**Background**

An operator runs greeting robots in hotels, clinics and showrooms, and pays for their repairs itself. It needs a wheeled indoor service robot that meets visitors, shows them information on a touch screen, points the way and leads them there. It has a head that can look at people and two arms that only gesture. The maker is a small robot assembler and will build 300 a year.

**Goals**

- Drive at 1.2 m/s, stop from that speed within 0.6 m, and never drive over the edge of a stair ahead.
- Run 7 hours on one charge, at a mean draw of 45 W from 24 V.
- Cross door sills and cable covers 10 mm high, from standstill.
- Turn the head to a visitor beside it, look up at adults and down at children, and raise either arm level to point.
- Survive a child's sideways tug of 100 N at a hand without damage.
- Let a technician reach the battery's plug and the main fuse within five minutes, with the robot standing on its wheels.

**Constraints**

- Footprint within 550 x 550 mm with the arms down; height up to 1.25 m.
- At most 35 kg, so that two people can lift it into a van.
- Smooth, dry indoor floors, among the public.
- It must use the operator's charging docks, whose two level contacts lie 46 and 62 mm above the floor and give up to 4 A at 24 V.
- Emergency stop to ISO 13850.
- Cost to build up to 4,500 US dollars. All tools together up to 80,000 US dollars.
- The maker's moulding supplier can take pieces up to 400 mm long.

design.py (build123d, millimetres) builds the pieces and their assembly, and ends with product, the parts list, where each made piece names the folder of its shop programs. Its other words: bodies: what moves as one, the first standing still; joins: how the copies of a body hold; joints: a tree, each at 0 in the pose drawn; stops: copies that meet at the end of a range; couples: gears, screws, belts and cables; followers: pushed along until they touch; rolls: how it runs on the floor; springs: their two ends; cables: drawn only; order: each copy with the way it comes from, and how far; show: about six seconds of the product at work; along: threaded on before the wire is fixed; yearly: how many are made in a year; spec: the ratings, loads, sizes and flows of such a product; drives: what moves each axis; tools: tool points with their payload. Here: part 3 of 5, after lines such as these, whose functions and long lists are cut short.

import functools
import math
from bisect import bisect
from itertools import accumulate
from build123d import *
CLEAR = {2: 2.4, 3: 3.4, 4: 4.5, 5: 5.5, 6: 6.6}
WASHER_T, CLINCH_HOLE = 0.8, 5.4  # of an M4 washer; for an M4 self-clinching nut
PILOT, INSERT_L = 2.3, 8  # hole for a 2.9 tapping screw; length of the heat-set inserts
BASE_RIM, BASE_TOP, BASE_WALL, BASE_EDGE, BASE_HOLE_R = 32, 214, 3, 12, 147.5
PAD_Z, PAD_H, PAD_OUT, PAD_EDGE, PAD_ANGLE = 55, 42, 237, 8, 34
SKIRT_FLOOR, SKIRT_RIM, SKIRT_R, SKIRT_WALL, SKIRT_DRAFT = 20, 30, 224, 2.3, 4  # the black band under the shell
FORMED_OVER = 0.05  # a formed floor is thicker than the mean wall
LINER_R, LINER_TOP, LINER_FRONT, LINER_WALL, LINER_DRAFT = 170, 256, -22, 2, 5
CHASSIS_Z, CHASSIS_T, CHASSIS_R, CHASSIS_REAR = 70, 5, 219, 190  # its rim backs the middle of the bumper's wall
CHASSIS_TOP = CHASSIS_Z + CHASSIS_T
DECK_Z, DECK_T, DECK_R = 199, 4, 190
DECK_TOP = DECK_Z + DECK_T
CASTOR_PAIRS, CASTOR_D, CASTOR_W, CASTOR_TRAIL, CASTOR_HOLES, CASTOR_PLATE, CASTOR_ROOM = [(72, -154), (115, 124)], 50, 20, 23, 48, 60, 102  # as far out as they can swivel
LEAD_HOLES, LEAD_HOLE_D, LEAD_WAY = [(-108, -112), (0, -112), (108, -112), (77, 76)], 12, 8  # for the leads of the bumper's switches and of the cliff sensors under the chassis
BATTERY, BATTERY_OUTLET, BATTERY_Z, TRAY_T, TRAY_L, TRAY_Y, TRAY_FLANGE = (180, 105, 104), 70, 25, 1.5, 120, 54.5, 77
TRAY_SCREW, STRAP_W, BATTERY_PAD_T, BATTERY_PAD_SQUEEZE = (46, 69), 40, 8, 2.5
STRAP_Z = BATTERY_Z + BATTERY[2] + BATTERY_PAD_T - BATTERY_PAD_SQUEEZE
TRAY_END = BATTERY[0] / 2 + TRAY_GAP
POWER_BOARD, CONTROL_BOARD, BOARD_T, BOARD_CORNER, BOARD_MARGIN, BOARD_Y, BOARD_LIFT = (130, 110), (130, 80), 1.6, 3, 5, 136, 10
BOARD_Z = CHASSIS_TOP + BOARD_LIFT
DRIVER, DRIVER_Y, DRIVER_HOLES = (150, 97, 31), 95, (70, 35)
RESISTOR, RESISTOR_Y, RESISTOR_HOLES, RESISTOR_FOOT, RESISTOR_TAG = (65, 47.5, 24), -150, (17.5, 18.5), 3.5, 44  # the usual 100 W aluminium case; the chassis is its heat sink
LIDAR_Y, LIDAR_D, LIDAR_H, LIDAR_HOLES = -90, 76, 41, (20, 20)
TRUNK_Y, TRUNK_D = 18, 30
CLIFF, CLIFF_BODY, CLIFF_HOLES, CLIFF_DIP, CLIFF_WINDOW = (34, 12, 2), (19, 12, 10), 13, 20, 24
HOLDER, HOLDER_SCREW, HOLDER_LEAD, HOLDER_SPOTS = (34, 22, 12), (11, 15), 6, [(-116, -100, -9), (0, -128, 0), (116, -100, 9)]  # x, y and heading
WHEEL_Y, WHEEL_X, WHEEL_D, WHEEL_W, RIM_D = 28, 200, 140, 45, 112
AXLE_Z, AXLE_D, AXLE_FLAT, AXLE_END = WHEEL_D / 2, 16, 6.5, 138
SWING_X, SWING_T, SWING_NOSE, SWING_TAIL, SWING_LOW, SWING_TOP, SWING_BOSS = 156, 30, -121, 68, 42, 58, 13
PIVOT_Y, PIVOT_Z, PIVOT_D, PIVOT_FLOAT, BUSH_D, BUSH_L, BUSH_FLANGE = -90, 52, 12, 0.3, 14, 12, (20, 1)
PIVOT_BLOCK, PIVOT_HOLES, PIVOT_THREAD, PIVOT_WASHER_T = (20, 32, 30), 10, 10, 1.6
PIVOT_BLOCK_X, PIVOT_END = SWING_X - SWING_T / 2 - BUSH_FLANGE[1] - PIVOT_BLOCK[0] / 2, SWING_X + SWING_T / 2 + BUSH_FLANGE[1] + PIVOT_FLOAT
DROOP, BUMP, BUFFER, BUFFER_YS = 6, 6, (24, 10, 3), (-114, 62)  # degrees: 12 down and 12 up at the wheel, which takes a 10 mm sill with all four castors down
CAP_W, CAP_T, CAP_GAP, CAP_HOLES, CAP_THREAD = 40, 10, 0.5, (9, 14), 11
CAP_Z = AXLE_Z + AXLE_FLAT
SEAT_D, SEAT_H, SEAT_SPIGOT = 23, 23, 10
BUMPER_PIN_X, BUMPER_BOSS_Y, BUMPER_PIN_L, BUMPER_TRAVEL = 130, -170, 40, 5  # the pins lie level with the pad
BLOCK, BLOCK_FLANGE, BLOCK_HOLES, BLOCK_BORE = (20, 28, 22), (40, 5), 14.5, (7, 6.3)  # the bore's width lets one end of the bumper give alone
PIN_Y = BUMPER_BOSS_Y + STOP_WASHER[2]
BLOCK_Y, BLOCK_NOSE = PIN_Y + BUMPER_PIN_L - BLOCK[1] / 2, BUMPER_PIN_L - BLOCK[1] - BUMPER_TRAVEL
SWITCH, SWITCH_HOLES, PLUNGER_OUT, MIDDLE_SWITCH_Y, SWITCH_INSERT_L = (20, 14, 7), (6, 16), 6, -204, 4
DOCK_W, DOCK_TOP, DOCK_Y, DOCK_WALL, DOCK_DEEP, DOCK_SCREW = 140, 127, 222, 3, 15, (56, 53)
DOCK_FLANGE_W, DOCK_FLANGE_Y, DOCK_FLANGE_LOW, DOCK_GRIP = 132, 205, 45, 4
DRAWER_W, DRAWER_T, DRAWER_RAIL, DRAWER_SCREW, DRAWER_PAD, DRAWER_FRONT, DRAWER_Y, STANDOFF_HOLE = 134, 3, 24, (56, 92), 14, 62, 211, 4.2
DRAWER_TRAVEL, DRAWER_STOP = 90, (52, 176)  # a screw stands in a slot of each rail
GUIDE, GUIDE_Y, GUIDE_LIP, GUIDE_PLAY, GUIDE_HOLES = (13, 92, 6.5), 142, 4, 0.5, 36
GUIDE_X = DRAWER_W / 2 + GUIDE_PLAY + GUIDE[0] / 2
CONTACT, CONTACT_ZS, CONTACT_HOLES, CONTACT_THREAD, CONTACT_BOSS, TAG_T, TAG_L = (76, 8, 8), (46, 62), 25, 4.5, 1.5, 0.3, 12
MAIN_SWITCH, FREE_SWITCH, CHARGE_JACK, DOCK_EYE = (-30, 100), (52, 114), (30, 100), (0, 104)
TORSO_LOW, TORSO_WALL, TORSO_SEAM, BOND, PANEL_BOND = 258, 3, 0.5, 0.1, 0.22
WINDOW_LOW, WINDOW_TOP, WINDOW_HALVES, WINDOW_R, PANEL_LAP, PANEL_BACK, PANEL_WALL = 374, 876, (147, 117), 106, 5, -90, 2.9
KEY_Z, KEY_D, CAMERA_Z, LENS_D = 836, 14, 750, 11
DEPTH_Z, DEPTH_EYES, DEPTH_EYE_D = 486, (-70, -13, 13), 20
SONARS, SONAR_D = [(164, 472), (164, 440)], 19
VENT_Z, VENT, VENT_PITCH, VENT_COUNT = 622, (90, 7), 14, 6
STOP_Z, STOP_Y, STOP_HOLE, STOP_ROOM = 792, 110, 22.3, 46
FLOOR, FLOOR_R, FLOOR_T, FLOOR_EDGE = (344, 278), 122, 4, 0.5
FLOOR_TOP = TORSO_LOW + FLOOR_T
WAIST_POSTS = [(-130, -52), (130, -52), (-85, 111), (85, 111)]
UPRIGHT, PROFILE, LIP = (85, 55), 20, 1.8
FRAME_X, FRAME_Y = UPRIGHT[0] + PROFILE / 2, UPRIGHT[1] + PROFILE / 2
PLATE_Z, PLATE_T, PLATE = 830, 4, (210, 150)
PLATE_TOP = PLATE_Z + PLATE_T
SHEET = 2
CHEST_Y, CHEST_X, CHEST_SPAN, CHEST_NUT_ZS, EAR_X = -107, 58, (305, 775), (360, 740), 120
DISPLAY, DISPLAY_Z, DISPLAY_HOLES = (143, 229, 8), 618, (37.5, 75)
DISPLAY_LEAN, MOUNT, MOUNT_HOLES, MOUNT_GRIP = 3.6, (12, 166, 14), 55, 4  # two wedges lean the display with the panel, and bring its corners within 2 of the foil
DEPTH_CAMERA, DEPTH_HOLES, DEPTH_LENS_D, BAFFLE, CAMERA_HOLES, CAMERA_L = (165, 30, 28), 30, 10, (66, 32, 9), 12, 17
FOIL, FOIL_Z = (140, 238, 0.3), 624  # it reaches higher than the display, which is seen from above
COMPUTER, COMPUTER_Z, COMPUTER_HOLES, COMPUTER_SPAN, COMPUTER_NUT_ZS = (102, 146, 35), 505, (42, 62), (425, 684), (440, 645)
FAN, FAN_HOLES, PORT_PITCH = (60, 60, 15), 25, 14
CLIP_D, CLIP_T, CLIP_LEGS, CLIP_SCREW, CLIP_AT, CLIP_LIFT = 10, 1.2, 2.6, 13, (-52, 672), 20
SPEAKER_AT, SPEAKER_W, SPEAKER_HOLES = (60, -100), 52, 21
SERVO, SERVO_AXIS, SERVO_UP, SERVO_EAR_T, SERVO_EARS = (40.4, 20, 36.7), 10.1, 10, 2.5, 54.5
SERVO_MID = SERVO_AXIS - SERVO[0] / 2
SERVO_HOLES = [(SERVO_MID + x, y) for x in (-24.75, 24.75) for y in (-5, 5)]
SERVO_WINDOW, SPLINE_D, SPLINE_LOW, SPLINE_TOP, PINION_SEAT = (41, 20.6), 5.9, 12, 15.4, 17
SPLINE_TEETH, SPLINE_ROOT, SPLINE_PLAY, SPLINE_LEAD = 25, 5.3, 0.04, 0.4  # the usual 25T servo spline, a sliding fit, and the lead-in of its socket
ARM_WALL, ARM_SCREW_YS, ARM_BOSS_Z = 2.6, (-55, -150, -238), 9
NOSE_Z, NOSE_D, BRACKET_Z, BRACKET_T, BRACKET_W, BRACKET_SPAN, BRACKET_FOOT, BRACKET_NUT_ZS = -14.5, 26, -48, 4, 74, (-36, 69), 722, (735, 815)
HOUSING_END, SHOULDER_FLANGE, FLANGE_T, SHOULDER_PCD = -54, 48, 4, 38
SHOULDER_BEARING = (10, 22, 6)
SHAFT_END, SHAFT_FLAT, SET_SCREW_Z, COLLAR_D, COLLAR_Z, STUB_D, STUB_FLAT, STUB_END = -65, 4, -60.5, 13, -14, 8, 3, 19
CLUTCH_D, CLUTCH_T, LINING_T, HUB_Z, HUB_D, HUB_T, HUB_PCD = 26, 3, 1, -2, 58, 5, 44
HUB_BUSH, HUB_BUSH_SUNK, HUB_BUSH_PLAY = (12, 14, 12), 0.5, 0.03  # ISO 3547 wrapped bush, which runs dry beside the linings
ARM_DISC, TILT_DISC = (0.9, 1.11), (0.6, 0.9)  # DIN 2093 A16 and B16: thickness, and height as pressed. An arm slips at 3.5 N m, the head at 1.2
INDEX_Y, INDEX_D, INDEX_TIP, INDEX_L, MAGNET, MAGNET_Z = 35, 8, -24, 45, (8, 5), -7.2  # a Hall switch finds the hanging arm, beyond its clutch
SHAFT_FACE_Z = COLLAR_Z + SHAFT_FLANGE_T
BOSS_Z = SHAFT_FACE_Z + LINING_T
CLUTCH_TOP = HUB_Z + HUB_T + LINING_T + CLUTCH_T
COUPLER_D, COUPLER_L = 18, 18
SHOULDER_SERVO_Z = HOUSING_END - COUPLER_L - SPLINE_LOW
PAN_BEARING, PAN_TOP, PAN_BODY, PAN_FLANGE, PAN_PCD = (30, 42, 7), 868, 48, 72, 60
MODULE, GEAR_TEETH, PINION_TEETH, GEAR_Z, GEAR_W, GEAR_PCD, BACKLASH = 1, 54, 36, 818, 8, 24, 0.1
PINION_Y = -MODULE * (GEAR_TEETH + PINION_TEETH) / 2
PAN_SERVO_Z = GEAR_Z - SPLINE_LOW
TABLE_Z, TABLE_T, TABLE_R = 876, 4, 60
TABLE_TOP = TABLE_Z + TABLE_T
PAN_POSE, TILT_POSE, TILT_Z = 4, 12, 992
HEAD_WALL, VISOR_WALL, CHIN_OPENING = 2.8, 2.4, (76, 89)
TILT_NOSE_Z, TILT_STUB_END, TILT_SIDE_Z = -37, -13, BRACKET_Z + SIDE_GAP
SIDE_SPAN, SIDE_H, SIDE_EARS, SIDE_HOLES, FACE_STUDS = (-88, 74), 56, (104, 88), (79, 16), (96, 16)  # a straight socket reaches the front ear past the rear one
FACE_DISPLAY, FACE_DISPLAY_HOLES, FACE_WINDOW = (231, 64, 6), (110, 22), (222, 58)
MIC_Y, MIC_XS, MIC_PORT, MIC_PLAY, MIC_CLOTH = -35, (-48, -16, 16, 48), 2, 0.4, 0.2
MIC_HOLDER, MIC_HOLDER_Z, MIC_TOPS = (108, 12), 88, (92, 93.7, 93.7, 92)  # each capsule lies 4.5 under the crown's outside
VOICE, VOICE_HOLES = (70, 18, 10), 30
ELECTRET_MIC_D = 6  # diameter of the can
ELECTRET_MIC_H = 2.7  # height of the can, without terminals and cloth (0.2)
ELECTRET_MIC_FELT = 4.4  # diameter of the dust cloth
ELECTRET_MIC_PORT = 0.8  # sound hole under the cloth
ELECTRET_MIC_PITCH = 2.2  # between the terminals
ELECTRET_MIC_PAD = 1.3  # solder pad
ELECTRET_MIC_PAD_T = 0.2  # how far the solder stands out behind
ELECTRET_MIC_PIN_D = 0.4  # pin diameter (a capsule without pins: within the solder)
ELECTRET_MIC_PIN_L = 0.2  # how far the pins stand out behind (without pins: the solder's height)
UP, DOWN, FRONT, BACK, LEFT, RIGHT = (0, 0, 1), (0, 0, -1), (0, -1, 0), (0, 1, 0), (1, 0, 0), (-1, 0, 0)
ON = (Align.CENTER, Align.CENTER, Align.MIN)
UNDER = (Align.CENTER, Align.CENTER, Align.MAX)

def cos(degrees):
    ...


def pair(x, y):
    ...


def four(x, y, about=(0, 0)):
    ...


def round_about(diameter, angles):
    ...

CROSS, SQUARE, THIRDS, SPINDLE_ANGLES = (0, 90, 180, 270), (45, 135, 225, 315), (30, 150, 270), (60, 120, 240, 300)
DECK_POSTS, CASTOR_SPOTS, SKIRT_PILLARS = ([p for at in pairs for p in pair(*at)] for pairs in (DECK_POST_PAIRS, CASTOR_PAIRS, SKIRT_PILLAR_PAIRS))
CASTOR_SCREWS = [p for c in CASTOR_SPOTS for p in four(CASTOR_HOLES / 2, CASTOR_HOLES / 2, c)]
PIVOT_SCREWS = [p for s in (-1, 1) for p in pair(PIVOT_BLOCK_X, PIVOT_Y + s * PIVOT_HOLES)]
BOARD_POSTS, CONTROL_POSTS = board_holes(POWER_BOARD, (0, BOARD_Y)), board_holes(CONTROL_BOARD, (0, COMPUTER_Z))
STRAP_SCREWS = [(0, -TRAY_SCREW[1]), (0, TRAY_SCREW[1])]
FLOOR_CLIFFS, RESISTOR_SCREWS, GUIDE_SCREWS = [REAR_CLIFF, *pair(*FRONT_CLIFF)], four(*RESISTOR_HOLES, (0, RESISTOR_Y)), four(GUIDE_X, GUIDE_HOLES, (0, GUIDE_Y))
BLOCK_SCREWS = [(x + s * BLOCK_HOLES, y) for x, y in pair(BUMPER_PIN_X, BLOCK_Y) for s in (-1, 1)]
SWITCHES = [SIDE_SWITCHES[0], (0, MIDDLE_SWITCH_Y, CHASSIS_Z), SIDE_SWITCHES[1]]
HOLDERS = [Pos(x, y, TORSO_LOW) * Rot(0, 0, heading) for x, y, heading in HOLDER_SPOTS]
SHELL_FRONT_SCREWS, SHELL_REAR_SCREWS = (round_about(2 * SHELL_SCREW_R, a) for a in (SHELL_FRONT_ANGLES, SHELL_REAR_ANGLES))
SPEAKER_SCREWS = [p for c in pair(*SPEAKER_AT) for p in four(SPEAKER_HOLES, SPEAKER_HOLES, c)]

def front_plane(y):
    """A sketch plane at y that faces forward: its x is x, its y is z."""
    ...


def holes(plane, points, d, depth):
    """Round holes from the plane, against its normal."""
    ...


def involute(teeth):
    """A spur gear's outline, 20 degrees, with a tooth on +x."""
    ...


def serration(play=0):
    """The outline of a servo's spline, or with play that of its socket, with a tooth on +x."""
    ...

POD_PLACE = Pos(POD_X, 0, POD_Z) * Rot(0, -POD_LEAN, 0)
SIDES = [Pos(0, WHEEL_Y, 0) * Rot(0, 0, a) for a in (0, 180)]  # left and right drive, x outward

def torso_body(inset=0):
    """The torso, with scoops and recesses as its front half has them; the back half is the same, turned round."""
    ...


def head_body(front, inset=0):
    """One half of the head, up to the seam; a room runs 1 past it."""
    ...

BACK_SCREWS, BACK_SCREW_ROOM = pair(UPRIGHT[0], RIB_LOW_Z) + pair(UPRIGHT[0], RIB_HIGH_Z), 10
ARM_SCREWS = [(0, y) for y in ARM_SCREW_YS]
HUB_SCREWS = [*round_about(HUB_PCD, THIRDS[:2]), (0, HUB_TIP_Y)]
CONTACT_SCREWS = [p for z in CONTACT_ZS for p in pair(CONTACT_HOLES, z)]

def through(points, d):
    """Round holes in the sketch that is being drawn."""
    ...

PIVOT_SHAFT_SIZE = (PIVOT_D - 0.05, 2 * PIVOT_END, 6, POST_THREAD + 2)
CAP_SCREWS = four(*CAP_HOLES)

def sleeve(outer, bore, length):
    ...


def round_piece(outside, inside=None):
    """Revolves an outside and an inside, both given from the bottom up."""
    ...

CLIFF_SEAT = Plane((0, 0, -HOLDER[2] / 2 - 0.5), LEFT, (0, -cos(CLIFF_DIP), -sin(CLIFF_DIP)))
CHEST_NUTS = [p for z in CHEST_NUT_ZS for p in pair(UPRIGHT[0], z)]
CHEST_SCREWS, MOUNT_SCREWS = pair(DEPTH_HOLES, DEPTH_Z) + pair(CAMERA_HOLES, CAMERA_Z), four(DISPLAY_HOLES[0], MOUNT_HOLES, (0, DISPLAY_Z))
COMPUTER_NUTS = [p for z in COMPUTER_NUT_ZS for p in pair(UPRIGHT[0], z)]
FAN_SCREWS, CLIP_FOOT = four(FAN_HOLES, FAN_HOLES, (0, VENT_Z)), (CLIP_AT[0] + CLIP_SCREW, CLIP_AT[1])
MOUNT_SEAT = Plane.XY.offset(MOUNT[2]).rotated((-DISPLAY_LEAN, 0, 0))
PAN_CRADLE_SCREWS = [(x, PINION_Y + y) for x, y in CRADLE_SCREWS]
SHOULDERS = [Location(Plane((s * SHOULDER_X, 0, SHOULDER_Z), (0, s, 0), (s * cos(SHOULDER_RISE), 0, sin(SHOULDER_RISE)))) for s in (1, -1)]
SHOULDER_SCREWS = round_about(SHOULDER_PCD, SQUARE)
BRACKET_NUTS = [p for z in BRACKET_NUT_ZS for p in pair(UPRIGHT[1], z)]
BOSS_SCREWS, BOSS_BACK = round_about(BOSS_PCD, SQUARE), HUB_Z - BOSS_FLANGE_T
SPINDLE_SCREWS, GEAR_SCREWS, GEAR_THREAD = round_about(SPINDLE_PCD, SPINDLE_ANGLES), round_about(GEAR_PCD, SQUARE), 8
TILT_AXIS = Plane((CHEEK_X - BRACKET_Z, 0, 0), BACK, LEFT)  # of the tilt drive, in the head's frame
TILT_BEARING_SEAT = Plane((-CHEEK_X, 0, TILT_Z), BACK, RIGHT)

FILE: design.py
def make_microphone_holder():
    """Bonded under the crown, with its ports pinned in line with the shell's; the glue seals each port from the next. The capsules are bedded in silicone."""
    crown = head_body(True, HEAD_WALL + BOND)
    with BuildPart() as holder:
        with BuildSketch(Plane.XY.offset(MIC_HOLDER_Z)):
            with Locations((0, MIC_Y)):
                SlotOverall(*MIC_HOLDER)
        extrude(amount=15)
        add(crown, mode=Mode.INTERSECT)
        for x, top in zip(MIC_XS, MIC_TOPS):
            holes(Plane.XY.offset(top), [(x, MIC_Y)], ELECTRET_MIC_D + MIC_PLAY, top - MIC_HOLDER_Z)
            holes(Plane.XY.offset(top + 5), [(x, MIC_Y)], MIC_PORT, 5)
    return holder.part


# ---------------------------------------------------------------- bought parts

def hexagon(flats, low, high, mode=Mode.ADD):
    with BuildSketch(Plane.XY.offset(low)) as section:
        RegularPolygon(flats / 2, 6, major_radius=False)
    extrude(section.sketch, amount=high - low, mode=mode)


@functools.cache
def make_button_screw(d, length):
    """ISO 7380"""
    head, high, key = {3: (5.7, 1.65, 2), 4: (7.6, 2.2, 2.5), 5: (9.5, 2.75, 3), 6: (10.5, 3.3, 4)}[d]
    with BuildPart() as screw:
        add(round_piece([(0.78 * d, -length), (d, 0.11 * d - length), (d, 0), (head, 0), (head, 0.2 * high), (0.8 * head, 0.7 * high), (1.3 * key, high)]))
        hexagon(key, 0.35 * high, high, Mode.SUBTRACT)
    return screw.part


@functools.cache
def make_cap_screw(d, length):
    """ISO 4762"""
    head, key = {2: (3.8, 1.5), 4: (7, 3), 5: (8.5, 4)}[d]
    with BuildPart() as screw:
        add(round_piece([(0.78 * d, -length), (d, 0.11 * d - length), (d, 0), (head, 0), (head, d)]))
        hexagon(key, d / 2, d, Mode.SUBTRACT)
    return screw.part

@functools.cache
def make_tapping_screw(length):
    """2.9, pan head"""
    with BuildPart() as screw:
        add(round_piece([(0.6, -length), (2.9, 2.3 - length), (2.9, 0), (5.5, 0), (5.5, 1.4), (3.6, 2.4)]))
        with Locations((0, 0, 2.4)):
            Box(2.8, 0.7, 2.6, mode=Mode.SUBTRACT)
            Box(0.7, 2.8, 2.6, mode=Mode.SUBTRACT)
    return screw.part


def make_set_screw(d):
    """ISO 4026, M4 x 5 and M5 x 6"""
    with BuildPart() as screw:
        add(round_piece([(0.77 * d, -d - 1), (d, -d - 0.5), (d, 0)]))
        hexagon(d / 2, -0.4 * d, 0, Mode.SUBTRACT)
    return screw.part


def make_bumper_pin():
    """ISO 7379 shoulder screw; the shoulder's end is z = 0"""
    with BuildPart() as screw:
        add(round_piece([(4, -9.5), (5, -9), (5, 0), (5.98, 0), (5.98, BUMPER_PIN_L), (10, BUMPER_PIN_L), (10, BUMPER_PIN_L + 4.5)]))
        hexagon(3, BUMPER_PIN_L + 2, BUMPER_PIN_L + 4.5, Mode.SUBTRACT)
    return screw.part


def make_insert(d, length=INSERT_L):
    return round_piece([(d + 1, -length), (d + 1, 0)], [(d, -length), (d, 0)])


def make_nut(d, flats, high, collar=0):
    with BuildPart() as nut:
        hexagon(flats, 0, high)
        if collar:
            Cylinder(0.45 * flats, high + collar, align=ON)
        Cylinder(d / 2, high + collar, align=ON, mode=Mode.SUBTRACT)
    return nut.part


def make_washer():
    """ISO 7089 M4"""
    return sleeve(9, 4.3, WASHER_T)


def make_pivot_washer():
    """ISO 7093 M6"""
    return sleeve(18, 6.4, PIVOT_WASHER_T)


def make_clinch_nut():
    return round_piece([(CLINCH_HOLE, -0.9), (CLINCH_HOLE, 0), (7.9, 0), (7.9, 2)], [(4, -0.9), (4, 2)])


def make_clinch_stud():
    """M4 x 10; its head lies flush in the sheet at z = 0."""
    return round_piece([(4, 0), (4, 9.5), (3.1, 10)])


def make_solder_tag():
    with BuildPart() as tag:
        with BuildSketch():
            Circle(2.75)
            with Locations((TAG_L / 2, 0)):
                SlotOverall(TAG_L, 3)
            through([(0, 0)], 3.2)
            through([(TAG_L - 1.5, 0)], 1.4)
        extrude(amount=TAG_T)
    return tag.part


def make_trunk_clip():
    """A P-clip, drawn shut: the cables run along y above x = 0."""
    t, end = CLIP_T, CLIP_SCREW + 5
    r, b = CLIP_D / 2 + t / 2, 1 + t / 2  # to the middle of the band: the loop, the upper leg's bend
    centre, upper = r + t / 2, CLIP_LEGS - t / 2
    fall = math.degrees(math.asin((centre - upper - b) / (r + b)))
    knee = (r + b) * cos(fall)
    with BuildPart() as band:
        with BuildLine(Plane.XZ) as path:
            Line((end, t / 2), (0, t / 2))
            CenterArc((0, centre), r, -90, -270 - fall)
            CenterArc((knee, upper + b), b, 180 - fall, 90 + fall)
            Line((knee, upper), (end, upper))
        with BuildSketch(Plane((end, 0, t / 2), BACK, RIGHT)):
            Rectangle(10, t)
        sweep(path=path.line)
        holes(Plane.XY.offset(CLIP_LEGS), [(CLIP_SCREW, 0)], 4.4, CLIP_LEGS)
        fillet(band.edges().filter_by(Axis.Z).group_by(Axis.X)[-1], 4)
    return band.part


def make_standoff(d, length):
    """Hexagon, with a stud below z = 0"""
    with BuildPart() as post:
        hexagon({3: 5.5, 4: 7}[d], 0, length)
        Cylinder(d / 2, 2 * d, align=UNDER)
        holes(Plane.XY.offset(length), [(0, 0)], d, min(length - 1.5, 10))
    return post.part


def make_slot_nut():
    """For slot 6 of a 20 mm profile; it bears on the lips at z = 0 and the slot runs along x. Its sprung ball presses on the slot's floor, so it stays where it is set."""
    with BuildPart() as nut:
        with BuildSketch(Plane.YZ.offset(-5)):
            Polygon((2.9, 1), (-2.9, 1), (-2.9, 0), (-4.8, 0), (-4.8, -1.6), (-3.1, -3.3), (3.1, -3.3), (4.8, -1.6), (4.8, 0), (2.9, 0), align=None)
        extrude(amount=14)
        with Locations((6.5, 0, -2.8)):
            Sphere(1.5)
        Cylinder(2, 10, mode=Mode.SUBTRACT)
    return nut.part


def make_inner_ring(bearing, corner=0):
    d, outer, w = bearing
    blank = sleeve(d + 0.32 * (outer - d), d, w)
    with BuildPart() as ring:
        add(blank)
        if corner:
            chamfer(ring.edges().filter_by(GeomType.CIRCLE).group_by(SortBy.RADIUS)[0], corner)
    return ring.part


def make_outer_ring(bearing, flange=0):
    d, outer, w = bearing
    shield, lip = d + 0.32 * (outer - d) + 0.3, outer - 0.32 * (outer - d)
    rim = [(outer, w - 1), (flange, w - 1), (flange, w)] if flange else [(outer, w)]
    return round_piece([(outer, 0), *rim], [(lip, 0), (lip, 0.3), (shield, 0.3), (shield, w - 0.3), (lip, w - 0.3), (lip, w)])


def make_pivot_bush():
    d, bore, (flange, t) = BUSH_D + 0.04, PIVOT_D + 0.04, BUSH_FLANGE  # oversize, for a seat reamed H7
    return round_piece([(BUSH_D - 1, t - BUSH_L), (d, t + 0.8 - BUSH_L), (d, 0), (flange, 0), (flange, t)], [(bore, t - BUSH_L), (bore, t)])


def make_hub_bush():
    bore, seat, length = HUB_BUSH
    d = seat + 0.04  # oversize, for its bored seat
    return round_piece([(d - 0.4, 0), (d, 0.6), (d, length - 0.6), (d - 0.4, length)], [(bore + 0.4, 0), (bore, 0.2), (bore, length - 0.2), (bore + 0.4, length)])


def make_disc_spring(t, high):
    """DIN 2093, 16 across, as the nut presses it; its inner edge is down."""
    return round_piece([(16, high - t), (16, high)], [(8.2, 0), (8.2, t)])


def make_index_switch():
    """Its sensing face is z = 0."""
    return round_piece([(INDEX_D, -INDEX_L), (INDEX_D, -2), (INDEX_D - 1.4, -2), (INDEX_D - 1.4, 0)])


def make_grommet():
    d, t = TRUNK_D, DECK_T
    return round_piece([(d + 6, -2), (d + 6, 0), (d, 0), (d, t), (d + 6, t), (d + 6, t + 2)], [(d - 5, -2), (d - 5, t + 2)])


def make_lead_grommet():
    """Pushed in from above, until its barb springs out under the plate."""
    d, t = LEAD_HOLE_D, CHASSIS_T
    return round_piece([(d - 1, -2), (d + 1, 0), (d, 0), (d, t), (d + 4, t), (d + 4, t + 2)], [(LEAD_WAY, -2), (LEAD_WAY, t + 2)])


def make_castor_plate():
    with BuildPart() as plate:
        with BuildSketch():
            RectangleRounded(CASTOR_PLATE, CASTOR_PLATE, 5)
            through(four(CASTOR_HOLES / 2, CASTOR_HOLES / 2), 6.2)
        extrude(amount=-2)
        add(round_piece([(11, -14), (11, -12.2), (8, -12.2), (8, -5.6), (37, -5.6), (29, -2)]))  # king pin and upper race
    return plate.part


CASTOR_AXLE = (-CASTOR_TRAIL, 0, CASTOR_D / 2 - CHASSIS_Z)


def make_castor_fork():
    x, _, z = CASTOR_AXLE
    with BuildPart() as fork:
        with BuildSketch(Plane.XZ):
            Polygon((20, -10), (-20, -10), (x - 8, z), (x - 4, z - 7), (x + 5, z - 6), (20, -18), align=None)
        extrude(amount=14.5, both=True)
        with Locations((0, 0, -12)):
            Box(100, 25, 60, align=UNDER, mode=Mode.SUBTRACT)
        add(round_piece([(40, -10), (37, -5.7)]))  # lower race
        Cylinder(4.1, 30, mode=Mode.SUBTRACT)
        with Locations(Location(CASTOR_AXLE, (90, 0, 0))):
            Cylinder(3, 34)
    return fork.part


def make_castor_wheel():
    with BuildPart() as wheel:
        with Locations(Location(CASTOR_AXLE, (90, 0, 0))):
            Cylinder(CASTOR_D / 2, CASTOR_W)
            fillet(wheel.edges().filter_by(GeomType.CIRCLE), 3)
            Cylinder(7, 24.6)
            Cylinder(3.1, 30, mode=Mode.SUBTRACT)
    return wheel.part


def make_motor_stator():
    """Axle and stator of the hub motor, along z, with the wheel's middle at 0; the cable leaves through the axle."""
    end = AXLE_END - WHEEL_X
    with BuildPart() as stator:
        add(round_piece([(AXLE_D - 1, end), (AXLE_D, end + 0.5), (AXLE_D, -13), (96, -13), (96, 13), (AXLE_D, 13), (AXLE_D, 19)]))
        with Locations((AXLE_FLAT, 0, end)):
            Box(5, 20, SWING_X + SWING_T / 2 - AXLE_END, align=(Align.MIN, Align.CENTER, Align.MIN), mode=Mode.SUBTRACT)
        holes(Plane((0, 0, end), LEFT, DOWN), [(0, 0)], 8, 45)
    return stator.part


def make_motor_rotor():
    w, bore = WHEEL_W / 2, AXLE_D + 0.1
    with BuildPart() as rotor:
        add(round_piece([(40, -w), (46, 2 - w), (RIM_D, 2 - w), (RIM_D, w - 2), (46, w - 2), (40, w)]))
        add(round_piece([(bore, -w), (bore, -13.2), (35, -13.2), (35, -17), (97, -17), (97, 17), (35, 17), (35, 13.2), (bore, 13.2), (bore, 19.5)]), mode=Mode.SUBTRACT)
        holes(Plane.XY.offset(w - 2), round_about(102, range(0, 360, 60)), 6, 1.5)  # cover screws
    return rotor.part


def make_tyre():
    with BuildPart() as tyre:
        Cylinder(WHEEL_D / 2, WHEEL_W)
        fillet(tyre.edges().filter_by(GeomType.CIRCLE), 9)
        for z in (-7, 7):  # tread grooves
            add(round_piece([(WHEEL_D + 2, z - 1), (WHEEL_D + 2, z + 1)], [(WHEEL_D - 4, z - 1), (WHEEL_D - 4, z + 1)]), mode=Mode.SUBTRACT)
        Cylinder(RIM_D / 2, WHEEL_W, mode=Mode.SUBTRACT)
    return tyre.part


def make_servo_case():
    with BuildPart() as case:
        with Locations((SERVO_MID, 0, SERVO_UP)):
            Box(*SERVO, align=UNDER)
        fillet(case.edges().filter_by(Axis.Z), 1)
        with BuildSketch():
            with Locations((SERVO_MID, 0)):
                RectangleRounded(SERVO_EARS + 2, SERVO[1], 1.6)
            through(SERVO_HOLES, CLEAR[3])
        extrude(amount=SERVO_EAR_T)
        with Locations((0, 0, SERVO_UP)):
            Cylinder(6.5, 1.6, align=ON)
        holes(Plane.XY.offset(SERVO_UP + 1.6), [(0, 0)], SPLINE_D + 0.1, 4)
    return case.part


def make_servo_output():
    """25-tooth spline, drawn at its outside diameter"""
    with BuildPart() as output:
        add(round_piece([(SPLINE_D, SERVO_UP - 2.3), (SPLINE_D, SPLINE_TOP)]))
        holes(Plane.XY.offset(SPLINE_TOP), [(0, 0)], 3, 6)
    return output.part


def make_pan_servo_output():
    """The same output with its teeth, which drive the pinion."""
    foot = Plane.XY.offset(SPLINE_LOW)
    shaft, spline = make_servo_output(), foot * serration()
    with BuildPart() as output:
        add(shaft)
        split(bisect_by=foot, keep=Keep.BOTTOM)
        extrude(spline, amount=SPLINE_TOP - SPLINE_LOW, dir=UP)
        holes(Plane.XY.offset(SPLINE_TOP), [(0, 0)], 3, SPLINE_TOP - SPLINE_LOW)
    return output.part


def make_pan_pinion():
    """It slides onto the servo's spline by hand, and its screw clamps it to the spline's end, so that fitting it puts no force through the servo's bearings."""
    foot = Plane.XY.offset(SPLINE_LOW)
    teeth, spline = foot * involute(PINION_TEETH), foot * serration(SPLINE_PLAY)
    mouth, root = SPLINE_D / 2 + SPLINE_LEAD, SPLINE_ROOT / 2
    with BuildPart() as pinion:
        extrude(teeth, amount=GEAR_W, dir=UP)
        extrude(spline, amount=SPLINE_TOP - SPLINE_LOW, dir=UP, mode=Mode.SUBTRACT)
        with Locations(foot):  # lead-in
            Cone(mouth, root, mouth - root, align=ON, mode=Mode.SUBTRACT)
        add(round_piece([(3.2, SPLINE_TOP), (3.2, PINION_SEAT), (7, PINION_SEAT), (7, SPLINE_LOW + GEAR_W)]), mode=Mode.SUBTRACT)
    return pinion.part


def make_coupler():
    low, d = HOUSING_END - COUPLER_L, SHOULDER_BEARING[0]
    spline = low + SPLINE_TOP - SPLINE_LOW + 0.5
    with BuildPart() as coupler:
        add(round_piece([(COUPLER_D, low), (COUPLER_D, HOUSING_END - 1), (12.6, HOUSING_END - 1), (12.6, HOUSING_END)],
                        [(SPLINE_D, low), (SPLINE_D, spline), (d + 0.02, spline), (d + 0.02, HOUSING_END)]))
        holes(Plane((COUPLER_D / 2, 0, SET_SCREW_Z), z_dir=LEFT), [(0, 0)], 4, COUPLER_D / 2)
    return coupler.part


def cased(size, screws=(), depth=5, corner=3):
    """A unit in a plain case that stands on z = 0, with M3 threads in its underside."""
    with BuildPart() as unit:
        Box(*size, align=ON)
        fillet(unit.edges().filter_by(Axis.Z), corner)
        if screws:
            holes(Plane.XY.offset(depth), screws, 3, depth)
    return unit.part


def make_battery():
    with BuildPart() as battery:
        add(cased(BATTERY, corner=6))
        chamfer(battery.edges().group_by(Axis.Z)[0], 2)
        with Locations((BATTERY_OUTLET, 0, BATTERY[2])):  # lead-out, for leads with an XT60 socket
            Box(18, 10, 6, align=ON)
    return battery.part


def make_wheel_driver():
    with BuildPart() as driver:
        add(cased((*DRIVER[:2], 3)))
        add(cased((DRIVER[0] - 22, DRIVER[1], DRIVER[2])))
        with Locations((0, 0, DRIVER[2])), GridLocations(10, 0, 11, 1):  # fins
            Box(5, DRIVER[1], 6, align=UNDER, mode=Mode.SUBTRACT)
        with Locations(*[(x, DRIVER[1] / 2, 14) for x in (-45, -15, 15, 45)]):  # plug-in terminals
            Box(24, 10, 10)
        holes(Plane.XY.offset(3), four(*DRIVER_HOLES), CLEAR[4], 3)
    return driver.part


def make_brake_resistor():
    long, _, high = RESISTOR
    with BuildPart() as resistor:
        add(cased((*RESISTOR[:2], RESISTOR_FOOT), corner=1))
        add(cased((long, 26, high), corner=1))
        with Locations((0, 0, high)), GridLocations(0, 5, 1, 4):  # fins
            Box(long, 2.5, 3, align=UNDER, mode=Mode.SUBTRACT)
        with Locations((0, 0, high / 2)):  # a terminal at each end
            Cylinder(1.6, 2 * RESISTOR_TAG, rotation=(0, 90, 0))
        holes(Plane.XY.offset(RESISTOR_FOOT), four(*RESISTOR_HOLES), CLEAR[4], RESISTOR_FOOT)
    return resistor.part


def make_lidar():
    r = LIDAR_D
    with BuildPart() as lidar:
        add(round_piece([(r, 0), (r, 19), (r - 8, 19), (r - 8, 21), (r - 3, 21), (r - 3, LIDAR_H - 3), (r - 9, LIDAR_H)]))
        holes(Plane.XY.offset(6), four(*LIDAR_HOLES), 3, 6)
        holes(front_plane(-r / 2), pair(12, 31), 11, 6)  # laser and receiver
    return lidar.part


def make_bumper_switch():
    """The plunger's tip is at y = 0, and it points forward."""
    with BuildPart() as switch:
        with Locations((0, PLUNGER_OUT + SWITCH[1] / 2, 0)):
            Box(*SWITCH, align=ON)
        holes(front_plane(PLUNGER_OUT), [(0, SWITCH[2] / 2)], 3.2, 11)
        holes(Plane.XY.offset(SWITCH[2]), pair(*SWITCH_HOLES), CLEAR[2], SWITCH[2])
    return switch.part


def make_switch_plunger():
    with BuildPart() as plunger:
        with Locations(Plane((0, 0, SWITCH[2] / 2), LEFT, BACK)):
            Cylinder(1.5, PLUNGER_OUT + 5.5, align=ON)
    return plunger.part


def make_cliff_sensor():
    """It looks along z."""
    with BuildPart() as sensor:
        add(cased(CLIFF, corner=2))
        add(cased(CLIFF_BODY, corner=1))
        holes(Plane.XY.offset(CLIFF[2]), pair(CLIFF_HOLES, 0), CLEAR[3], CLIFF[2])
        holes(Plane.XY.offset(CLIFF_BODY[2]), pair(4.5, 0), 6, 1)  # laser and receiver
    return sensor.part


def make_rocker(poles):
    with BuildPart() as rocker:
        Box(21, 15, 2, align=ON)
        Box(19.1, 12.8, 11, align=UNDER)
        with BuildSketch(Plane.XZ):
            Polygon((-8, 2), (8, 2), (8, 5), (0, 3.2), (-8, 3), align=None)
        extrude(amount=5, both=True)
        with BuildSketch(Plane.XZ):  # catches behind the panel
            for s in (-1, 1):
                Polygon(*[(s * x, z) for x, z in ((9, -DOCK_WALL), (9, -9), (9.5, -9), (10.1, -DOCK_WALL))][::s], align=None)
        extrude(amount=3, both=True)
        with Locations((0, 0, -11)), GridLocations(7, 7, 2, poles):
            Box(0.8, 4.8, 6, align=UNDER)
    return rocker.part


def make_charge_jack():
    return round_piece([(6.5, -13), (6.5, -8), (8, -8), (8, 0), (10, 0), (10, 2)], [(0, -13), (0, -7), (5.6, -7), (5.6, 2)])


def make_dock_eye():
    return round_piece([(14, -12), (14, 0), (17, 0), (17, 1), (9, 3)])


def make_sonar():
    """A closed ultrasonic transducer in its rubber sleeve, flush with the shell"""
    return round_piece([(SONAR_D - 0.1, -13), (SONAR_D - 0.1, 0), (16, 0.4), (15, 0.4), (15, 0)], [(0, -13), (0, 0)])


def make_power_key():
    return round_piece([(KEY_D - 0.1, -9), (KEY_D - 0.1, 0.4), (KEY_D - 5, 0.4), (KEY_D - 5, -0.2)], [(0, -9), (0, -0.2)])


def make_window(d):
    return round_piece([(d - 0.1, -2.5), (d - 0.1, 0)])


def make_touch_foil():
    """Laminated behind the chest panel, over the display."""
    wide, high, t = FOIL
    back = torso_body(TORSO_WALL + PANEL_BOND + PANEL_WALL)
    with BuildPart() as foil:
        with Locations((0, PANEL_BACK, FOIL_Z)):
            Box(wide, 100, high, align=(Align.CENTER, Align.MAX, Align.CENTER))
        add(back.moved(Pos(0, BOND, 0)), mode=Mode.INTERSECT)
        add(back.moved(Pos(0, BOND + t, 0)), mode=Mode.SUBTRACT)
    return foil.part


def make_camera():
    with BuildPart() as camera:
        add(cased((32, 30, 8), pair(CAMERA_HOLES, 0)))
        Cylinder(7, CAMERA_L, align=ON)
        holes(Plane.XY.offset(CAMERA_L), [(0, 0)], 8, 1)
    return camera.part


def make_depth_camera():
    with BuildPart() as camera:
        add(cased(DEPTH_CAMERA, pair(DEPTH_HOLES, 0), corner=10))
        holes(Plane.XY.offset(DEPTH_CAMERA[2]), [(x, 0) for x in DEPTH_EYES], DEPTH_LENS_D, 1)
    return camera.part


def display(size, screws):
    with BuildPart() as screen:
        add(cased(size, screws, corner=2))
        with Locations((0, 0, size[2])):
            Box(size[0] - 10, size[1] - 9, 0.4, align=UNDER, mode=Mode.SUBTRACT)
    return screen.part


def make_chest_display():
    return display(DISPLAY, four(*DISPLAY_HOLES))


def make_face_display():
    with BuildPart() as screen:
        add(display(FACE_DISPLAY, four(*FACE_DISPLAY_HOLES)))
        Box(6.6, 3, 4, align=ON, mode=Mode.SUBTRACT)  # micro-HDMI socket
    return screen.part


def make_computer():
    with BuildPart() as computer:
        add(cased(COMPUTER, four(*COMPUTER_HOLES)))
        with Locations((0, 0, COMPUTER[2])), GridLocations(8, 0, 11, 1):  # fins
            Box(5, COMPUTER[1], 8, align=UNDER, mode=Mode.SUBTRACT)
        with Locations((0, 0, 14)), GridLocations(PORT_PITCH, COMPUTER[1], 7, 2):  # sockets in both ends
            Box(11, 6, 7, mode=Mode.SUBTRACT)
    return computer.part


def make_fan():
    w, _, t = FAN
    with BuildPart() as fan:
        add(cased(FAN, corner=4))
        holes(Plane.XY.offset(t), [(0, 0)], w - 3, t)
        holes(Plane.XY.offset(t), four(FAN_HOLES, FAN_HOLES), CLEAR[4], t)
        Cylinder(13, t, align=ON)
        Box(w - 1, 3, 2, align=ON)
        Box(3, w - 1, 2, align=ON)
        with Locations((0, 0, t / 2 + 1)), PolarLocations(19, 7):
            Box(16, 13, 1, rotation=(35, 0, 0))
    return fan.part


def make_speaker():
    with BuildPart() as speaker:
        add(cased((SPEAKER_W, SPEAKER_W, 2), corner=5))
        add(round_piece([(48, 2), (28, 15), (40, 15), (40, 30)]))
        add(round_piece([(44, 0), (18, 11)]), mode=Mode.SUBTRACT)
        holes(Plane.XY.offset(2), four(SPEAKER_HOLES, SPEAKER_HOLES), CLEAR[3], 2)
    return speaker.part


def make_electret_mic_can():
    with BuildPart() as can:
        Cylinder(ELECTRET_MIC_D / 2, ELECTRET_MIC_H, align=(Align.CENTER, Align.CENTER, Align.MIN))
        fillet(can.edges().group_by(Axis.Z)[-1], 0.25)
        fillet(can.edges().group_by(Axis.Z)[0], 0.15)  # the edge is rolled over the board
        Cylinder(ELECTRET_MIC_D / 2 - 0.6, 0.2, align=(Align.CENTER, Align.CENTER, Align.MIN), mode=Mode.SUBTRACT)
        with Locations((0, 0, 0.2)):
            Cylinder(ELECTRET_MIC_D / 2 - 0.2, ELECTRET_MIC_H - 0.4, align=(Align.CENTER, Align.CENTER, Align.MIN), mode=Mode.SUBTRACT)
        with Locations((0, 0, ELECTRET_MIC_H)):
            Cylinder(ELECTRET_MIC_PORT / 2, 1, mode=Mode.SUBTRACT)
    return can.part


def make_electret_mic_cloth():
    with BuildPart() as cloth:
        with Locations((0, 0, ELECTRET_MIC_H)):
            Cylinder(ELECTRET_MIC_FELT / 2, 0.2, align=(Align.CENTER, Align.CENTER, Align.MIN))
    return cloth.part


def make_electret_mic_board():
    with BuildPart() as board:
        with Locations((0, 0, 0.2)):
            Cylinder(ELECTRET_MIC_D / 2 - 0.2, 0.4, align=(Align.CENTER, Align.CENTER, Align.MIN))
    return board.part


def make_electret_mic_terminals():
    with BuildPart() as terminals:
        with Locations((-ELECTRET_MIC_PITCH / 2, 0, 0.2), (ELECTRET_MIC_PITCH / 2, 0, 0.2)):
            Cylinder(ELECTRET_MIC_PAD / 2, ELECTRET_MIC_PAD_T + 0.2, align=(Align.CENTER, Align.CENTER, Align.MAX))
            Cylinder(ELECTRET_MIC_PIN_D / 2, ELECTRET_MIC_PIN_L + 0.2, align=(Align.CENTER, Align.CENTER, Align.MAX))
        with Locations((ELECTRET_MIC_PITCH / 2, 0, 0.2)):  # the track that joins ground to the can
            Box(ELECTRET_MIC_D / 2 - 0.6 - ELECTRET_MIC_PITCH / 2, ELECTRET_MIC_PAD / 2, 0.05, align=(Align.MIN, Align.CENTER, Align.MAX))
    return terminals.part


def make_voice_module():
    with BuildPart() as module:
        add(cased(VOICE, pair(VOICE_HOLES, 0)))
        with Locations((0, VOICE[1] / 2, VOICE[2] / 2)), GridLocations(10, 0, 5, 1):  # JST GH sockets: USB in the middle, and four microphones
            Box(6.5, 6, 4.3, mode=Mode.SUBTRACT)
    return module.part


def make_stop_switch():
    """22 mm stop button; the panel's front is z = 0."""
    with BuildPart() as switch:
        add(round_piece([(29.5, -12), (29.5, -PLATE_T), (22, -PLATE_T), (22, 8)], [(0, -12), (0, -6), (12, -6), (12, 8)]))
        with Locations((-5, 0, -12), (5, 0, -12)):  # two contact blocks
            Box(9.7, 38, 30, align=UNDER)
    return switch.part


def make_stop_collar():
    return round_piece([(29.5, 0), (29.5, 10), (27.5, 11)], [(22, 0), (22, 11)])


def make_stop_mushroom():
    return round_piece([(12, 0), (12, 22), (40, 22), (40, 31), (34, 37), (20, 40)])


# ---------------------------------------------------------------- where the copies stand

FLIP, QUARTER, ROUND = Rot(180, 0, 0), Rot(0, 0, 90), Rot(0, 0, 180)


def back_plane(y):
    return Plane((0, y, 0), RIGHT, BACK)


def on(plane, points, turn=Location()):
    return [Location(plane) * Pos(*p) * turn for p in points]


def standing(z, points):
    return on(Plane.XY.offset(z), points)


def hanging(z, points):
    return on(Plane.XY.offset(z), points, FLIP)


def on_swing_arms(places):
    return [arm * at for arm in SWING_ARMS for at in places]


def at_shoulders(places):
    return [shoulder * at for shoulder in SHOULDERS for at in places]


def along_shoulders(*zs):
    return at_shoulders([Pos(0, 0, z) for z in zs])


def along_tilt(*zs):
    return [TILT_SHAFT_AT * Pos(0, 0, z) for z in zs]


def on_frame_sides(out, turn=Location()):
    return [side * at for side in FRAME_SIDES for at in on(Plane.YZ.offset(FRAME_X + out), BRACKET_NUTS, turn)]


def copies(piece, places):
    return [at * piece for at in places]


SHELL_LIFT, SKIRT_DROP = BASE_TOP - BASE_WALL - DECK_TOP, CHASSIS_Z - SKIRT_FLOOR
CASTORS = on(Plane.XY.offset(CHASSIS_Z), CASTOR_SPOTS, Rot(0, 0, -90))
SWING_ARMS = [Pos(s * SWING_X, 0, 0) for s in (1, -1)]
PIVOT_ENDS = [Location(Plane((s * PIVOT_END, PIVOT_Y, PIVOT_Z), z_dir=(s, 0, 0))) for s in (1, -1)]
WHEELS = [side * Location(Plane((WHEEL_X, 0, AXLE_Z), UP, LEFT)) for side in SIDES]
SEATS = on_swing_arms([Pos(0, WHEEL_Y, CAP_Z + CAP_T)]) + on_swing_arms([Pos(0, WHEEL_Y, DECK_Z) * FLIP])
BUMPER_BOSSES, BUMPER_PINS = (on(back_plane(y), pair(BUMPER_PIN_X, PAD_Z)) for y in (BUMPER_BOSS_Y, PIN_Y))
SWITCH_PLACES = [Pos(*seat) * Rot(0, 180, 0) for seat in SWITCHES]
CLIFFS = [holder * Location(CLIFF_SEAT) for holder in HOLDERS] + hanging(CHASSIS_Z, FLOOR_CLIFFS)
DOCK, CHEST, REAR, FACE = back_plane(DOCK_Y), front_plane(CHEST_Y), back_plane(FRAME_Y + SHEET), front_plane(SIDE_SPAN[0])
STOP = on(back_plane(STOP_Y), [(0, STOP_Z)])
POWER, SCREEN = Pos(0, BOARD_Y, BOARD_Z) * ROUND, Location(CHEST) * Pos(0, DISPLAY_Z) * Location(MOUNT_SEAT)  # the battery's plug and the main fuse lie outermost
FRAME_SIDES = [Location(), ROUND]
TAG_SEAT, CLIP, CONTROLLER = DOCK.offset(-DOCK_WALL - CONTACT_BOSS), Location(REAR.offset(CLIP_LIFT)) * Pos(*CLIP_AT), Location(REAR.offset(BOARD_LIFT)) * Pos(0, COMPUTER_Z)
SERVO_SEAT, SET_SCREW_SEAT = Pos(0, 0, SHOULDER_SERVO_Z) * QUARTER, Location(Plane((SHAFT_FLAT + 5, 0, SET_SCREW_Z), z_dir=LEFT))
SHAFT_TURN = Rot(0, 0, -90)  # a key reaches the set screw through the cradle, from the open lower end of the shoulder's bracket
SHOULDER_RACES, SHOULDER_SERVOS = along_shoulders(HOUSING_END, NOSE_Z - SHOULDER_BEARING[2]), at_shoulders([SERVO_SEAT])
PAN_RACES, PAN_SERVO = [Pos(0, 0, PLATE_Z), Pos(0, 0, PAN_TOP - PAN_BEARING[2])], Pos(0, PINION_Y, PAN_SERVO_Z)
NECK, PINION = Rot(0, 0, PAN_POSE), PAN_SERVO * Rot(0, 0, -PAN_POSE * GEAR_TEETH / PINION_TEETH)
HEAD = NECK * Pos(0, 0, TILT_Z) * Rot(-TILT_POSE, 0, 0)
HEAD_SIDES = [HEAD, HEAD * Rot(0, 180, 0)]
MICROPHONES = [HEAD * Pos(x, MIC_Y, top - MIC_CLOTH - ELECTRET_MIC_H) for x, top in zip(MIC_XS, MIC_TOPS)]
TILT_SEAT, TILT_DRIVE, TILT_SHAFT_AT = NECK * Location(TILT_BEARING_SEAT), NECK * Pos(0, 0, TILT_Z) * Location(TILT_AXIS), HEAD * Location(TILT_AXIS)
TILT_RACES, TILT_SERVO = [TILT_DRIVE * Pos(0, 0, z) for z in (HOUSING_END, TILT_NOSE_Z - SHOULDER_BEARING[2])], TILT_DRIVE * SERVO_SEAT

AT = {
    # chassis
    "Chassis plate": [Pos(0, 0, CHASSIS_Z)],
    "Castor plate": CASTORS,
    "Castor fork": CASTORS,
    "Castor wheel": CASTORS,
    "Castor screw, thread lock": hanging(CHASSIS_Z - 2, CASTOR_SCREWS),
    "Deck post": standing(CHASSIS_TOP, DECK_POSTS),
    "Post foot screw, thread lock": hanging(CHASSIS_Z, DECK_POSTS),
    # drives
    "Pivot block": standing(CHASSIS_Z, pair(PIVOT_BLOCK_X, PIVOT_Y)),
    "Pivot block screw, thread lock": standing(CHASSIS_TOP, PIVOT_SCREWS),
    "Pivot shaft": [PIVOT_ENDS[0] * FLIP],
    "Pivot set screw, thread lock": hanging(PIVOT_Z - PIVOT_SHAFT_SIZE[0] / 2 - 6, pair(PIVOT_BLOCK_X, PIVOT_Y)),
    "Swing buffer": on_swing_arms([Pos(0, y, CHASSIS_Z - BUFFER[2]) for y in BUFFER_YS]),
    "Swing arm": SWING_ARMS,
    "Pivot bush": on_swing_arms([Location(Plane((s * SWING_T / 2, PIVOT_Y, PIVOT_Z), z_dir=(s, 0, 0))) for s in (-1, 1)]),
    "Pivot washer": PIVOT_ENDS,

    "Pivot screw, thread lock": [end * Pos(0, 0, PIVOT_WASHER_T) for end in PIVOT_ENDS],
    "Hub motor stator": WHEELS,
    "Hub motor rotor": WHEELS,
    "Tyre": WHEELS,
    "Axle cap": on_swing_arms([Pos(0, WHEEL_Y, CAP_Z)]),
    "Axle cap screw, thread lock": on_swing_arms(on(Plane((0, WHEEL_Y, CAP_Z + CAP_T)), CAP_SCREWS)),
    "Spring seat": SEATS,
    "Spring seat screw, thread lock": [seat * Pos(0, 0, SEAT_H + SEAT_SPIGOT) for seat in SEATS],
    "Wheel spring": [seat * Pos(0, 0, SEAT_H) for seat in SEATS[:2]],
    # bumper and floor sensors
    "Bumper guide": standing(CHASSIS_Z, pair(BUMPER_PIN_X, BLOCK_Y)),
    "Bumper guide screw, thread lock": hanging(CHASSIS_Z - BLOCK_FLANGE[1], BLOCK_SCREWS),
    "Switch insert": [switch * Pos(*p) for switch in SWITCH_PLACES[::2] for p in pair(*SWITCH_HOLES)],
    "Bumper switch": SWITCH_PLACES,
    "Switch plunger": SWITCH_PLACES,
    "Switch screw, thread lock": [switch * Pos(*p, SWITCH[2]) for switch in SWITCH_PLACES for p in pair(*SWITCH_HOLES)],
    "Bumper": [Location()],
    "Bumper pad": [Location()],
    "Bumper insert": BUMPER_BOSSES,
    "Bumper stop washer": BUMPER_BOSSES,
    "Bumper spring": BUMPER_PINS,
    "Bumper pin": BUMPER_PINS,
    "Cliff holder": HOLDERS,
    "Cliff holder screw": [holder * at for holder in HOLDERS for at in standing(FLOOR_T, pair(*HOLDER_SCREW))],
    "Cliff sensor": CLIFFS,
    "Cliff sensor screw": [sensor * at for sensor in CLIFFS[:3] for at in standing(CLIFF[2], pair(CLIFF_HOLES, 0))],
    "Rear sensor screw, nylon patch": [CLIFFS[3] * at for at in standing(CLIFF[2], pair(CLIFF_HOLES, 0))],
    "Front sensor screw, nylon patch": [sensor * at for sensor in CLIFFS[4:] for at in standing(CLIFF[2], pair(CLIFF_HOLES, 0))],
    # supply and control
    "Brake resistor": [Pos(0, RESISTOR_Y, CHASSIS_TOP)],
    "Resistor screw, thread lock": standing(CHASSIS_TOP + RESISTOR_FOOT, RESISTOR_SCREWS),
    "Drawer guide": [Pos(0, GUIDE_Y, CHASSIS_TOP) * side * Pos(GUIDE_X, 0) for side in FRAME_SIDES],
    "Drawer guide screw, thread lock": standing(CHASSIS_TOP + GUIDE[2], GUIDE_SCREWS),
    "Drawer stop screw, nylon patch": hanging(CHASSIS_Z, pair(*DRAWER_STOP)),
    "Drawer": [Location()],
    "Drawer standoff": standing(CHASSIS_TOP, BOARD_POSTS),
    "Drawer screw": on(front_plane(DRAWER_Y - DRAWER_T), pair(*DRAWER_SCREW)),
    "Power board": [POWER],
    "Power board screw": standing(BOARD_Z + BOARD_T, BOARD_POSTS),
    "Board standoff": on(REAR, CONTROL_POSTS),
    "Board standoff nut, thread lock": on(front_plane(FRAME_Y), CONTROL_POSTS),
    "Controller board": [CONTROLLER],
    "Board screw": on(REAR.offset(BOARD_LIFT + BOARD_T), CONTROL_POSTS),
    "Battery tray": [Location()],
    "Tray screw, thread lock": hanging(CHASSIS_Z - TRAY_T, four(*TRAY_SCREW)),
    "Tray nut": hanging(CHASSIS_Z - TRAY_T, STRAP_SCREWS),
    "Tray pad": [side * Location(wall) for side in FRAME_SIDES for wall in (Plane((-TRAY_END, 0, CHASSIS_TOP), BACK, LEFT), Plane((0, TRAY_Y, (BATTERY_Z + CHASSIS_Z) / 2), LEFT, FRONT))],
    "Battery": [Pos(0, 0, BATTERY_Z)],
    "Battery pad": [Pos(0, 0, STRAP_Z - BATTERY_PAD_T)],
    "Battery strap": [Location()],
    "Strap screw, thread lock": standing(CHASSIS_Z + TRAY_T, STRAP_SCREWS),
    "Dock panel": [Location()],
    "Dock contact": on(DOCK, [(0, z) for z in CONTACT_ZS]),
    "Solder tag": on(TAG_SEAT, CONTACT_SCREWS[1:2], FLIP * ROUND) + on(TAG_SEAT, CONTACT_SCREWS[2:3], FLIP),
    "Contact screw": on(TAG_SEAT.offset(-TAG_T), CONTACT_SCREWS[1:3], FLIP) + on(TAG_SEAT, CONTACT_SCREWS[::3], FLIP),
    "Main switch": on(DOCK, [MAIN_SWITCH]),
    "Freewheel switch": on(DOCK, [FREE_SWITCH]),
    "Charge socket": on(DOCK, [CHARGE_JACK]),
    "Charge socket nut": on(DOCK.offset(-DOCK_WALL), [CHARGE_JACK], FLIP),
    "Dock receiver": on(DOCK, [DOCK_EYE]),
    "Dock panel screw, nylon patch": on(back_plane(DOCK_FLANGE_Y + DOCK_GRIP), pair(*DOCK_SCREW)),
    # deck and base covers
    "Deck": [Pos(0, 0, DECK_Z)],
    "Wheel driver": hanging(DECK_Z, [(0, DRIVER_Y)]),
    "Driver screw, thread lock": hanging(DECK_Z - 3, four(*DRIVER_HOLES, (0, DRIVER_Y))),
    "Lidar": [Pos(0, LIDAR_Y, DECK_TOP)],
    "Lidar screw": hanging(DECK_Z, four(*LIDAR_HOLES, (0, LIDAR_Y))),
    "Grommet": [Pos(0, TRUNK_Y, z) for z in (DECK_Z, TORSO_LOW)],
    "Lead grommet": [Pos(x, y, CHASSIS_Z) for x, y in LEAD_HOLES],
    "Waist post": standing(DECK_TOP, WAIST_POSTS),
    "Waist foot screw, thread lock": hanging(DECK_Z, WAIST_POSTS),
    "Shell standoff": standing(DECK_TOP, SHELL_FRONT_SCREWS + SHELL_REAR_SCREWS),
    "Deck screw, thread lock": standing(DECK_TOP, DECK_POSTS),
    "Skirt standoff": hanging(CHASSIS_Z, SKIRT_PILLARS),
    "Skirt": [Location()],
    "Skirt washer": hanging(SKIRT_FLOOR - SKIRT_WALL - FORMED_OVER, SKIRT_PILLARS),
    "Skirt screw, nylon patch": hanging(SKIRT_FLOOR - SKIRT_WALL - FORMED_OVER - WASHER_T, SKIRT_PILLARS),
    "Base shell": [Location()],
    "Wheel trim": [side * POD_PLACE * Location(Plane.YZ) for side in SIDES],
    "Base shell washer": standing(BASE_TOP, SHELL_REAR_SCREWS),
    "Base shell screw, nylon patch": standing(BASE_TOP + WASHER_T, SHELL_REAR_SCREWS),
    "Slot liner": [Location()],
    "Liner washer": standing(BASE_TOP + LINER_WALL, SHELL_FRONT_SCREWS),
    "Liner screw, nylon patch": standing(BASE_TOP + LINER_WALL + WASHER_T, SHELL_FRONT_SCREWS),
    # torso frame
    "Torso floor": [Pos(0, 0, TORSO_LOW)],
    "Upright": standing(FLOOR_TOP, four(*UPRIGHT)),
    "Upright foot screw, thread lock": hanging(TORSO_LOW, four(*UPRIGHT)),
    "Speaker": standing(FLOOR_TOP, pair(*SPEAKER_AT)),
    "Speaker screw": standing(FLOOR_TOP + 2, SPEAKER_SCREWS),
    "Waist screw, thread lock": standing(FLOOR_TOP, WAIST_POSTS),
    "Slot nut": on(front_plane(LIP - FRAME_Y), CHEST_NUTS, QUARTER) + on(back_plane(FRAME_Y - LIP), COMPUTER_NUTS + BACK_SCREWS, QUARTER)
                + on_frame_sides(-LIP, QUARTER),
    "Chest plate": [Location()],
    "Chest display": [SCREEN],
    "Display mount": on(CHEST, pair(DISPLAY_HOLES[0], DISPLAY_Z)),
    "Display screw": [SCREEN * at for at in hanging(-MOUNT_GRIP, four(*DISPLAY_HOLES))],
    "Display mount screw": on(CHEST.offset(-SHEET), MOUNT_SCREWS, FLIP),
    "Depth camera": on(CHEST, [(0, DEPTH_Z)]),
    "Depth baffle": on(CHEST.offset(DEPTH_CAMERA[2]), [(0, DEPTH_Z)]),
    "Camera": on(CHEST, [(0, CAMERA_Z)]),
    "Chest unit screw": on(CHEST.offset(-SHEET), CHEST_SCREWS, FLIP),
    "Chest plate washer": on(front_plane(-FRAME_Y - SHEET), CHEST_NUTS),
    "Chest plate screw, thread lock": on(front_plane(-FRAME_Y - SHEET - WASHER_T), CHEST_NUTS),
    "Computer plate": [Location(back_plane(FRAME_Y))],
    "Computer": on(front_plane(FRAME_Y), [(0, COMPUTER_Z)]),
    "Computer screw": on(REAR, four(*COMPUTER_HOLES, (0, COMPUTER_Z))),
    "Fan": on(REAR, [(0, VENT_Z)]),
    "Fan nut": on(front_plane(FRAME_Y), FAN_SCREWS),
    "Fan screw, thread lock": on(REAR.offset(FAN[2]), FAN_SCREWS),
    "Clip standoff": [CLIP * Pos(CLIP_SCREW, 0, -CLIP_LIFT)],
    "Clip nut": [Location(REAR.offset(-SHEET)) * Pos(*CLIP_FOOT) * FLIP],
    "Trunk clip": [CLIP],
    "Clip washer": [CLIP * Pos(CLIP_SCREW, 0, CLIP_LEGS)],
    "Clip screw": [CLIP * Pos(CLIP_SCREW, 0, CLIP_LEGS + WASHER_T)],
    "Computer plate washer": on(REAR, COMPUTER_NUTS),
    "Computer plate screw, thread lock": on(REAR.offset(WASHER_T), COMPUTER_NUTS),
    "Shoulder plate": [Location()],
    "Stop switch": STOP,
    "Stop button collar": STOP,
    "Stop button head": STOP,
    "Upright screw, thread lock": standing(PLATE_TOP, four(*UPRIGHT)),
    # shoulders and arms
    "Shoulder bracket": FRAME_SIDES,
    "Bracket washer": on_frame_sides(BRACKET_T),
    "Bracket screw, thread lock": on_frame_sides(BRACKET_T + WASHER_T),
    "Shoulder housing": SHOULDERS,
    "Shoulder bearing outer ring": SHOULDER_RACES,
    "Shoulder bearing inner ring": SHOULDER_RACES,
    "Shoulder cradle": SHOULDERS,
    "Cradle insert": at_shoulders(standing(BRACKET_Z - BRACKET_T, SHOULDER_SCREWS)),
    "Shoulder housing screw": at_shoulders(standing(BRACKET_Z + FLANGE_T, SHOULDER_SCREWS)),
    "Shoulder shaft": at_shoulders([SHAFT_TURN]),
    "Servo coupler": at_shoulders([SHAFT_TURN]),
    "Coupler set screw, thread lock": at_shoulders([SHAFT_TURN * SET_SCREW_SEAT]),
    "Shoulder servo": SHOULDER_SERVOS,
    "Shoulder servo output": SHOULDER_SERVOS,
    "Shoulder servo screw": [servo * at for servo in SHOULDER_SERVOS for at in hanging(0, SERVO_HOLES)],
    "Clutch plate": [at * SHAFT_TURN for at in along_shoulders(CLUTCH_TOP - CLUTCH_T)],
    "Clutch lining": along_shoulders(HUB_Z + HUB_T),
    "Inner clutch lining": along_shoulders(SHAFT_FACE_Z),
    "Arm hub": along_shoulders(HUB_Z),
    "Hub boss": SHOULDERS,
    "Hub bush": along_shoulders(BOSS_Z + HUB_BUSH_SUNK),
    "Hub boss screw, thread lock": at_shoulders(hanging(BOSS_BACK, BOSS_SCREWS)),
    "Disc spring": at_shoulders([Pos(0, 0, CLUTCH_TOP), Pos(0, 0, CLUTCH_TOP + 2 * ARM_DISC[1]) * FLIP]),
    "Clutch nut": along_shoulders(CLUTCH_TOP + 2 * ARM_DISC[1]),
    "Index switch": at_shoulders([Pos(0, INDEX_Y, INDEX_TIP)]),
    "Index switch nut": at_shoulders(standing(BRACKET_Z, [(0, INDEX_Y)]) + hanging(BRACKET_Z - BRACKET_T, [(0, INDEX_Y)])),
    "Arm inner shell": SHOULDERS,
    "Index magnet": at_shoulders([Pos(0, INDEX_Y, MAGNET_Z)]),
    "Arm hub screw": at_shoulders(standing(HUB_Z + HUB_T, HUB_SCREWS)),
    "Arm outer shell": SHOULDERS,
    "Arm screw": at_shoulders(hanging(ARM_BOSS_Z - 2.2, ARM_SCREWS)),
    # pan unit
    "Pan housing": [Location()],
    "Pan bearing outer ring": PAN_RACES,
    "Pan bearing inner ring": PAN_RACES,
    "Pan bearing spacer": [Pos(0, 0, PLATE_Z + PAN_BEARING[2])],
    "Pan housing screw, thread lock": standing(PLATE_TOP + FLANGE_T, round_about(PAN_PCD, SQUARE)),
    "Pan spindle": [NECK],
    "Pan gear": [NECK],
    "Pan gear screw, thread lock": [NECK * at for at in hanging(GEAR_Z, GEAR_SCREWS)],
    "Cable sleeve": [NECK],
    "Pan cradle": [PAN_SERVO],
    "Pan servo": [PAN_SERVO],
    "Pan servo output": [PINION],
    "Pan servo screw": [PAN_SERVO * at for at in standing(SERVO_EAR_T, SERVO_HOLES)],
    "Pan pinion": [PINION],
    "Pinion screw, thread lock": [PAN_SERVO * Pos(0, 0, PINION_SEAT)],
    "Pan cradle screw": standing(PLATE_TOP, PAN_CRADLE_SCREWS),
    # neck
    "Turntable": [NECK * Pos(0, 0, TABLE_Z)],
    "Turntable screw, thread lock": [NECK * at for at in standing(TABLE_TOP, SPINDLE_SCREWS)],
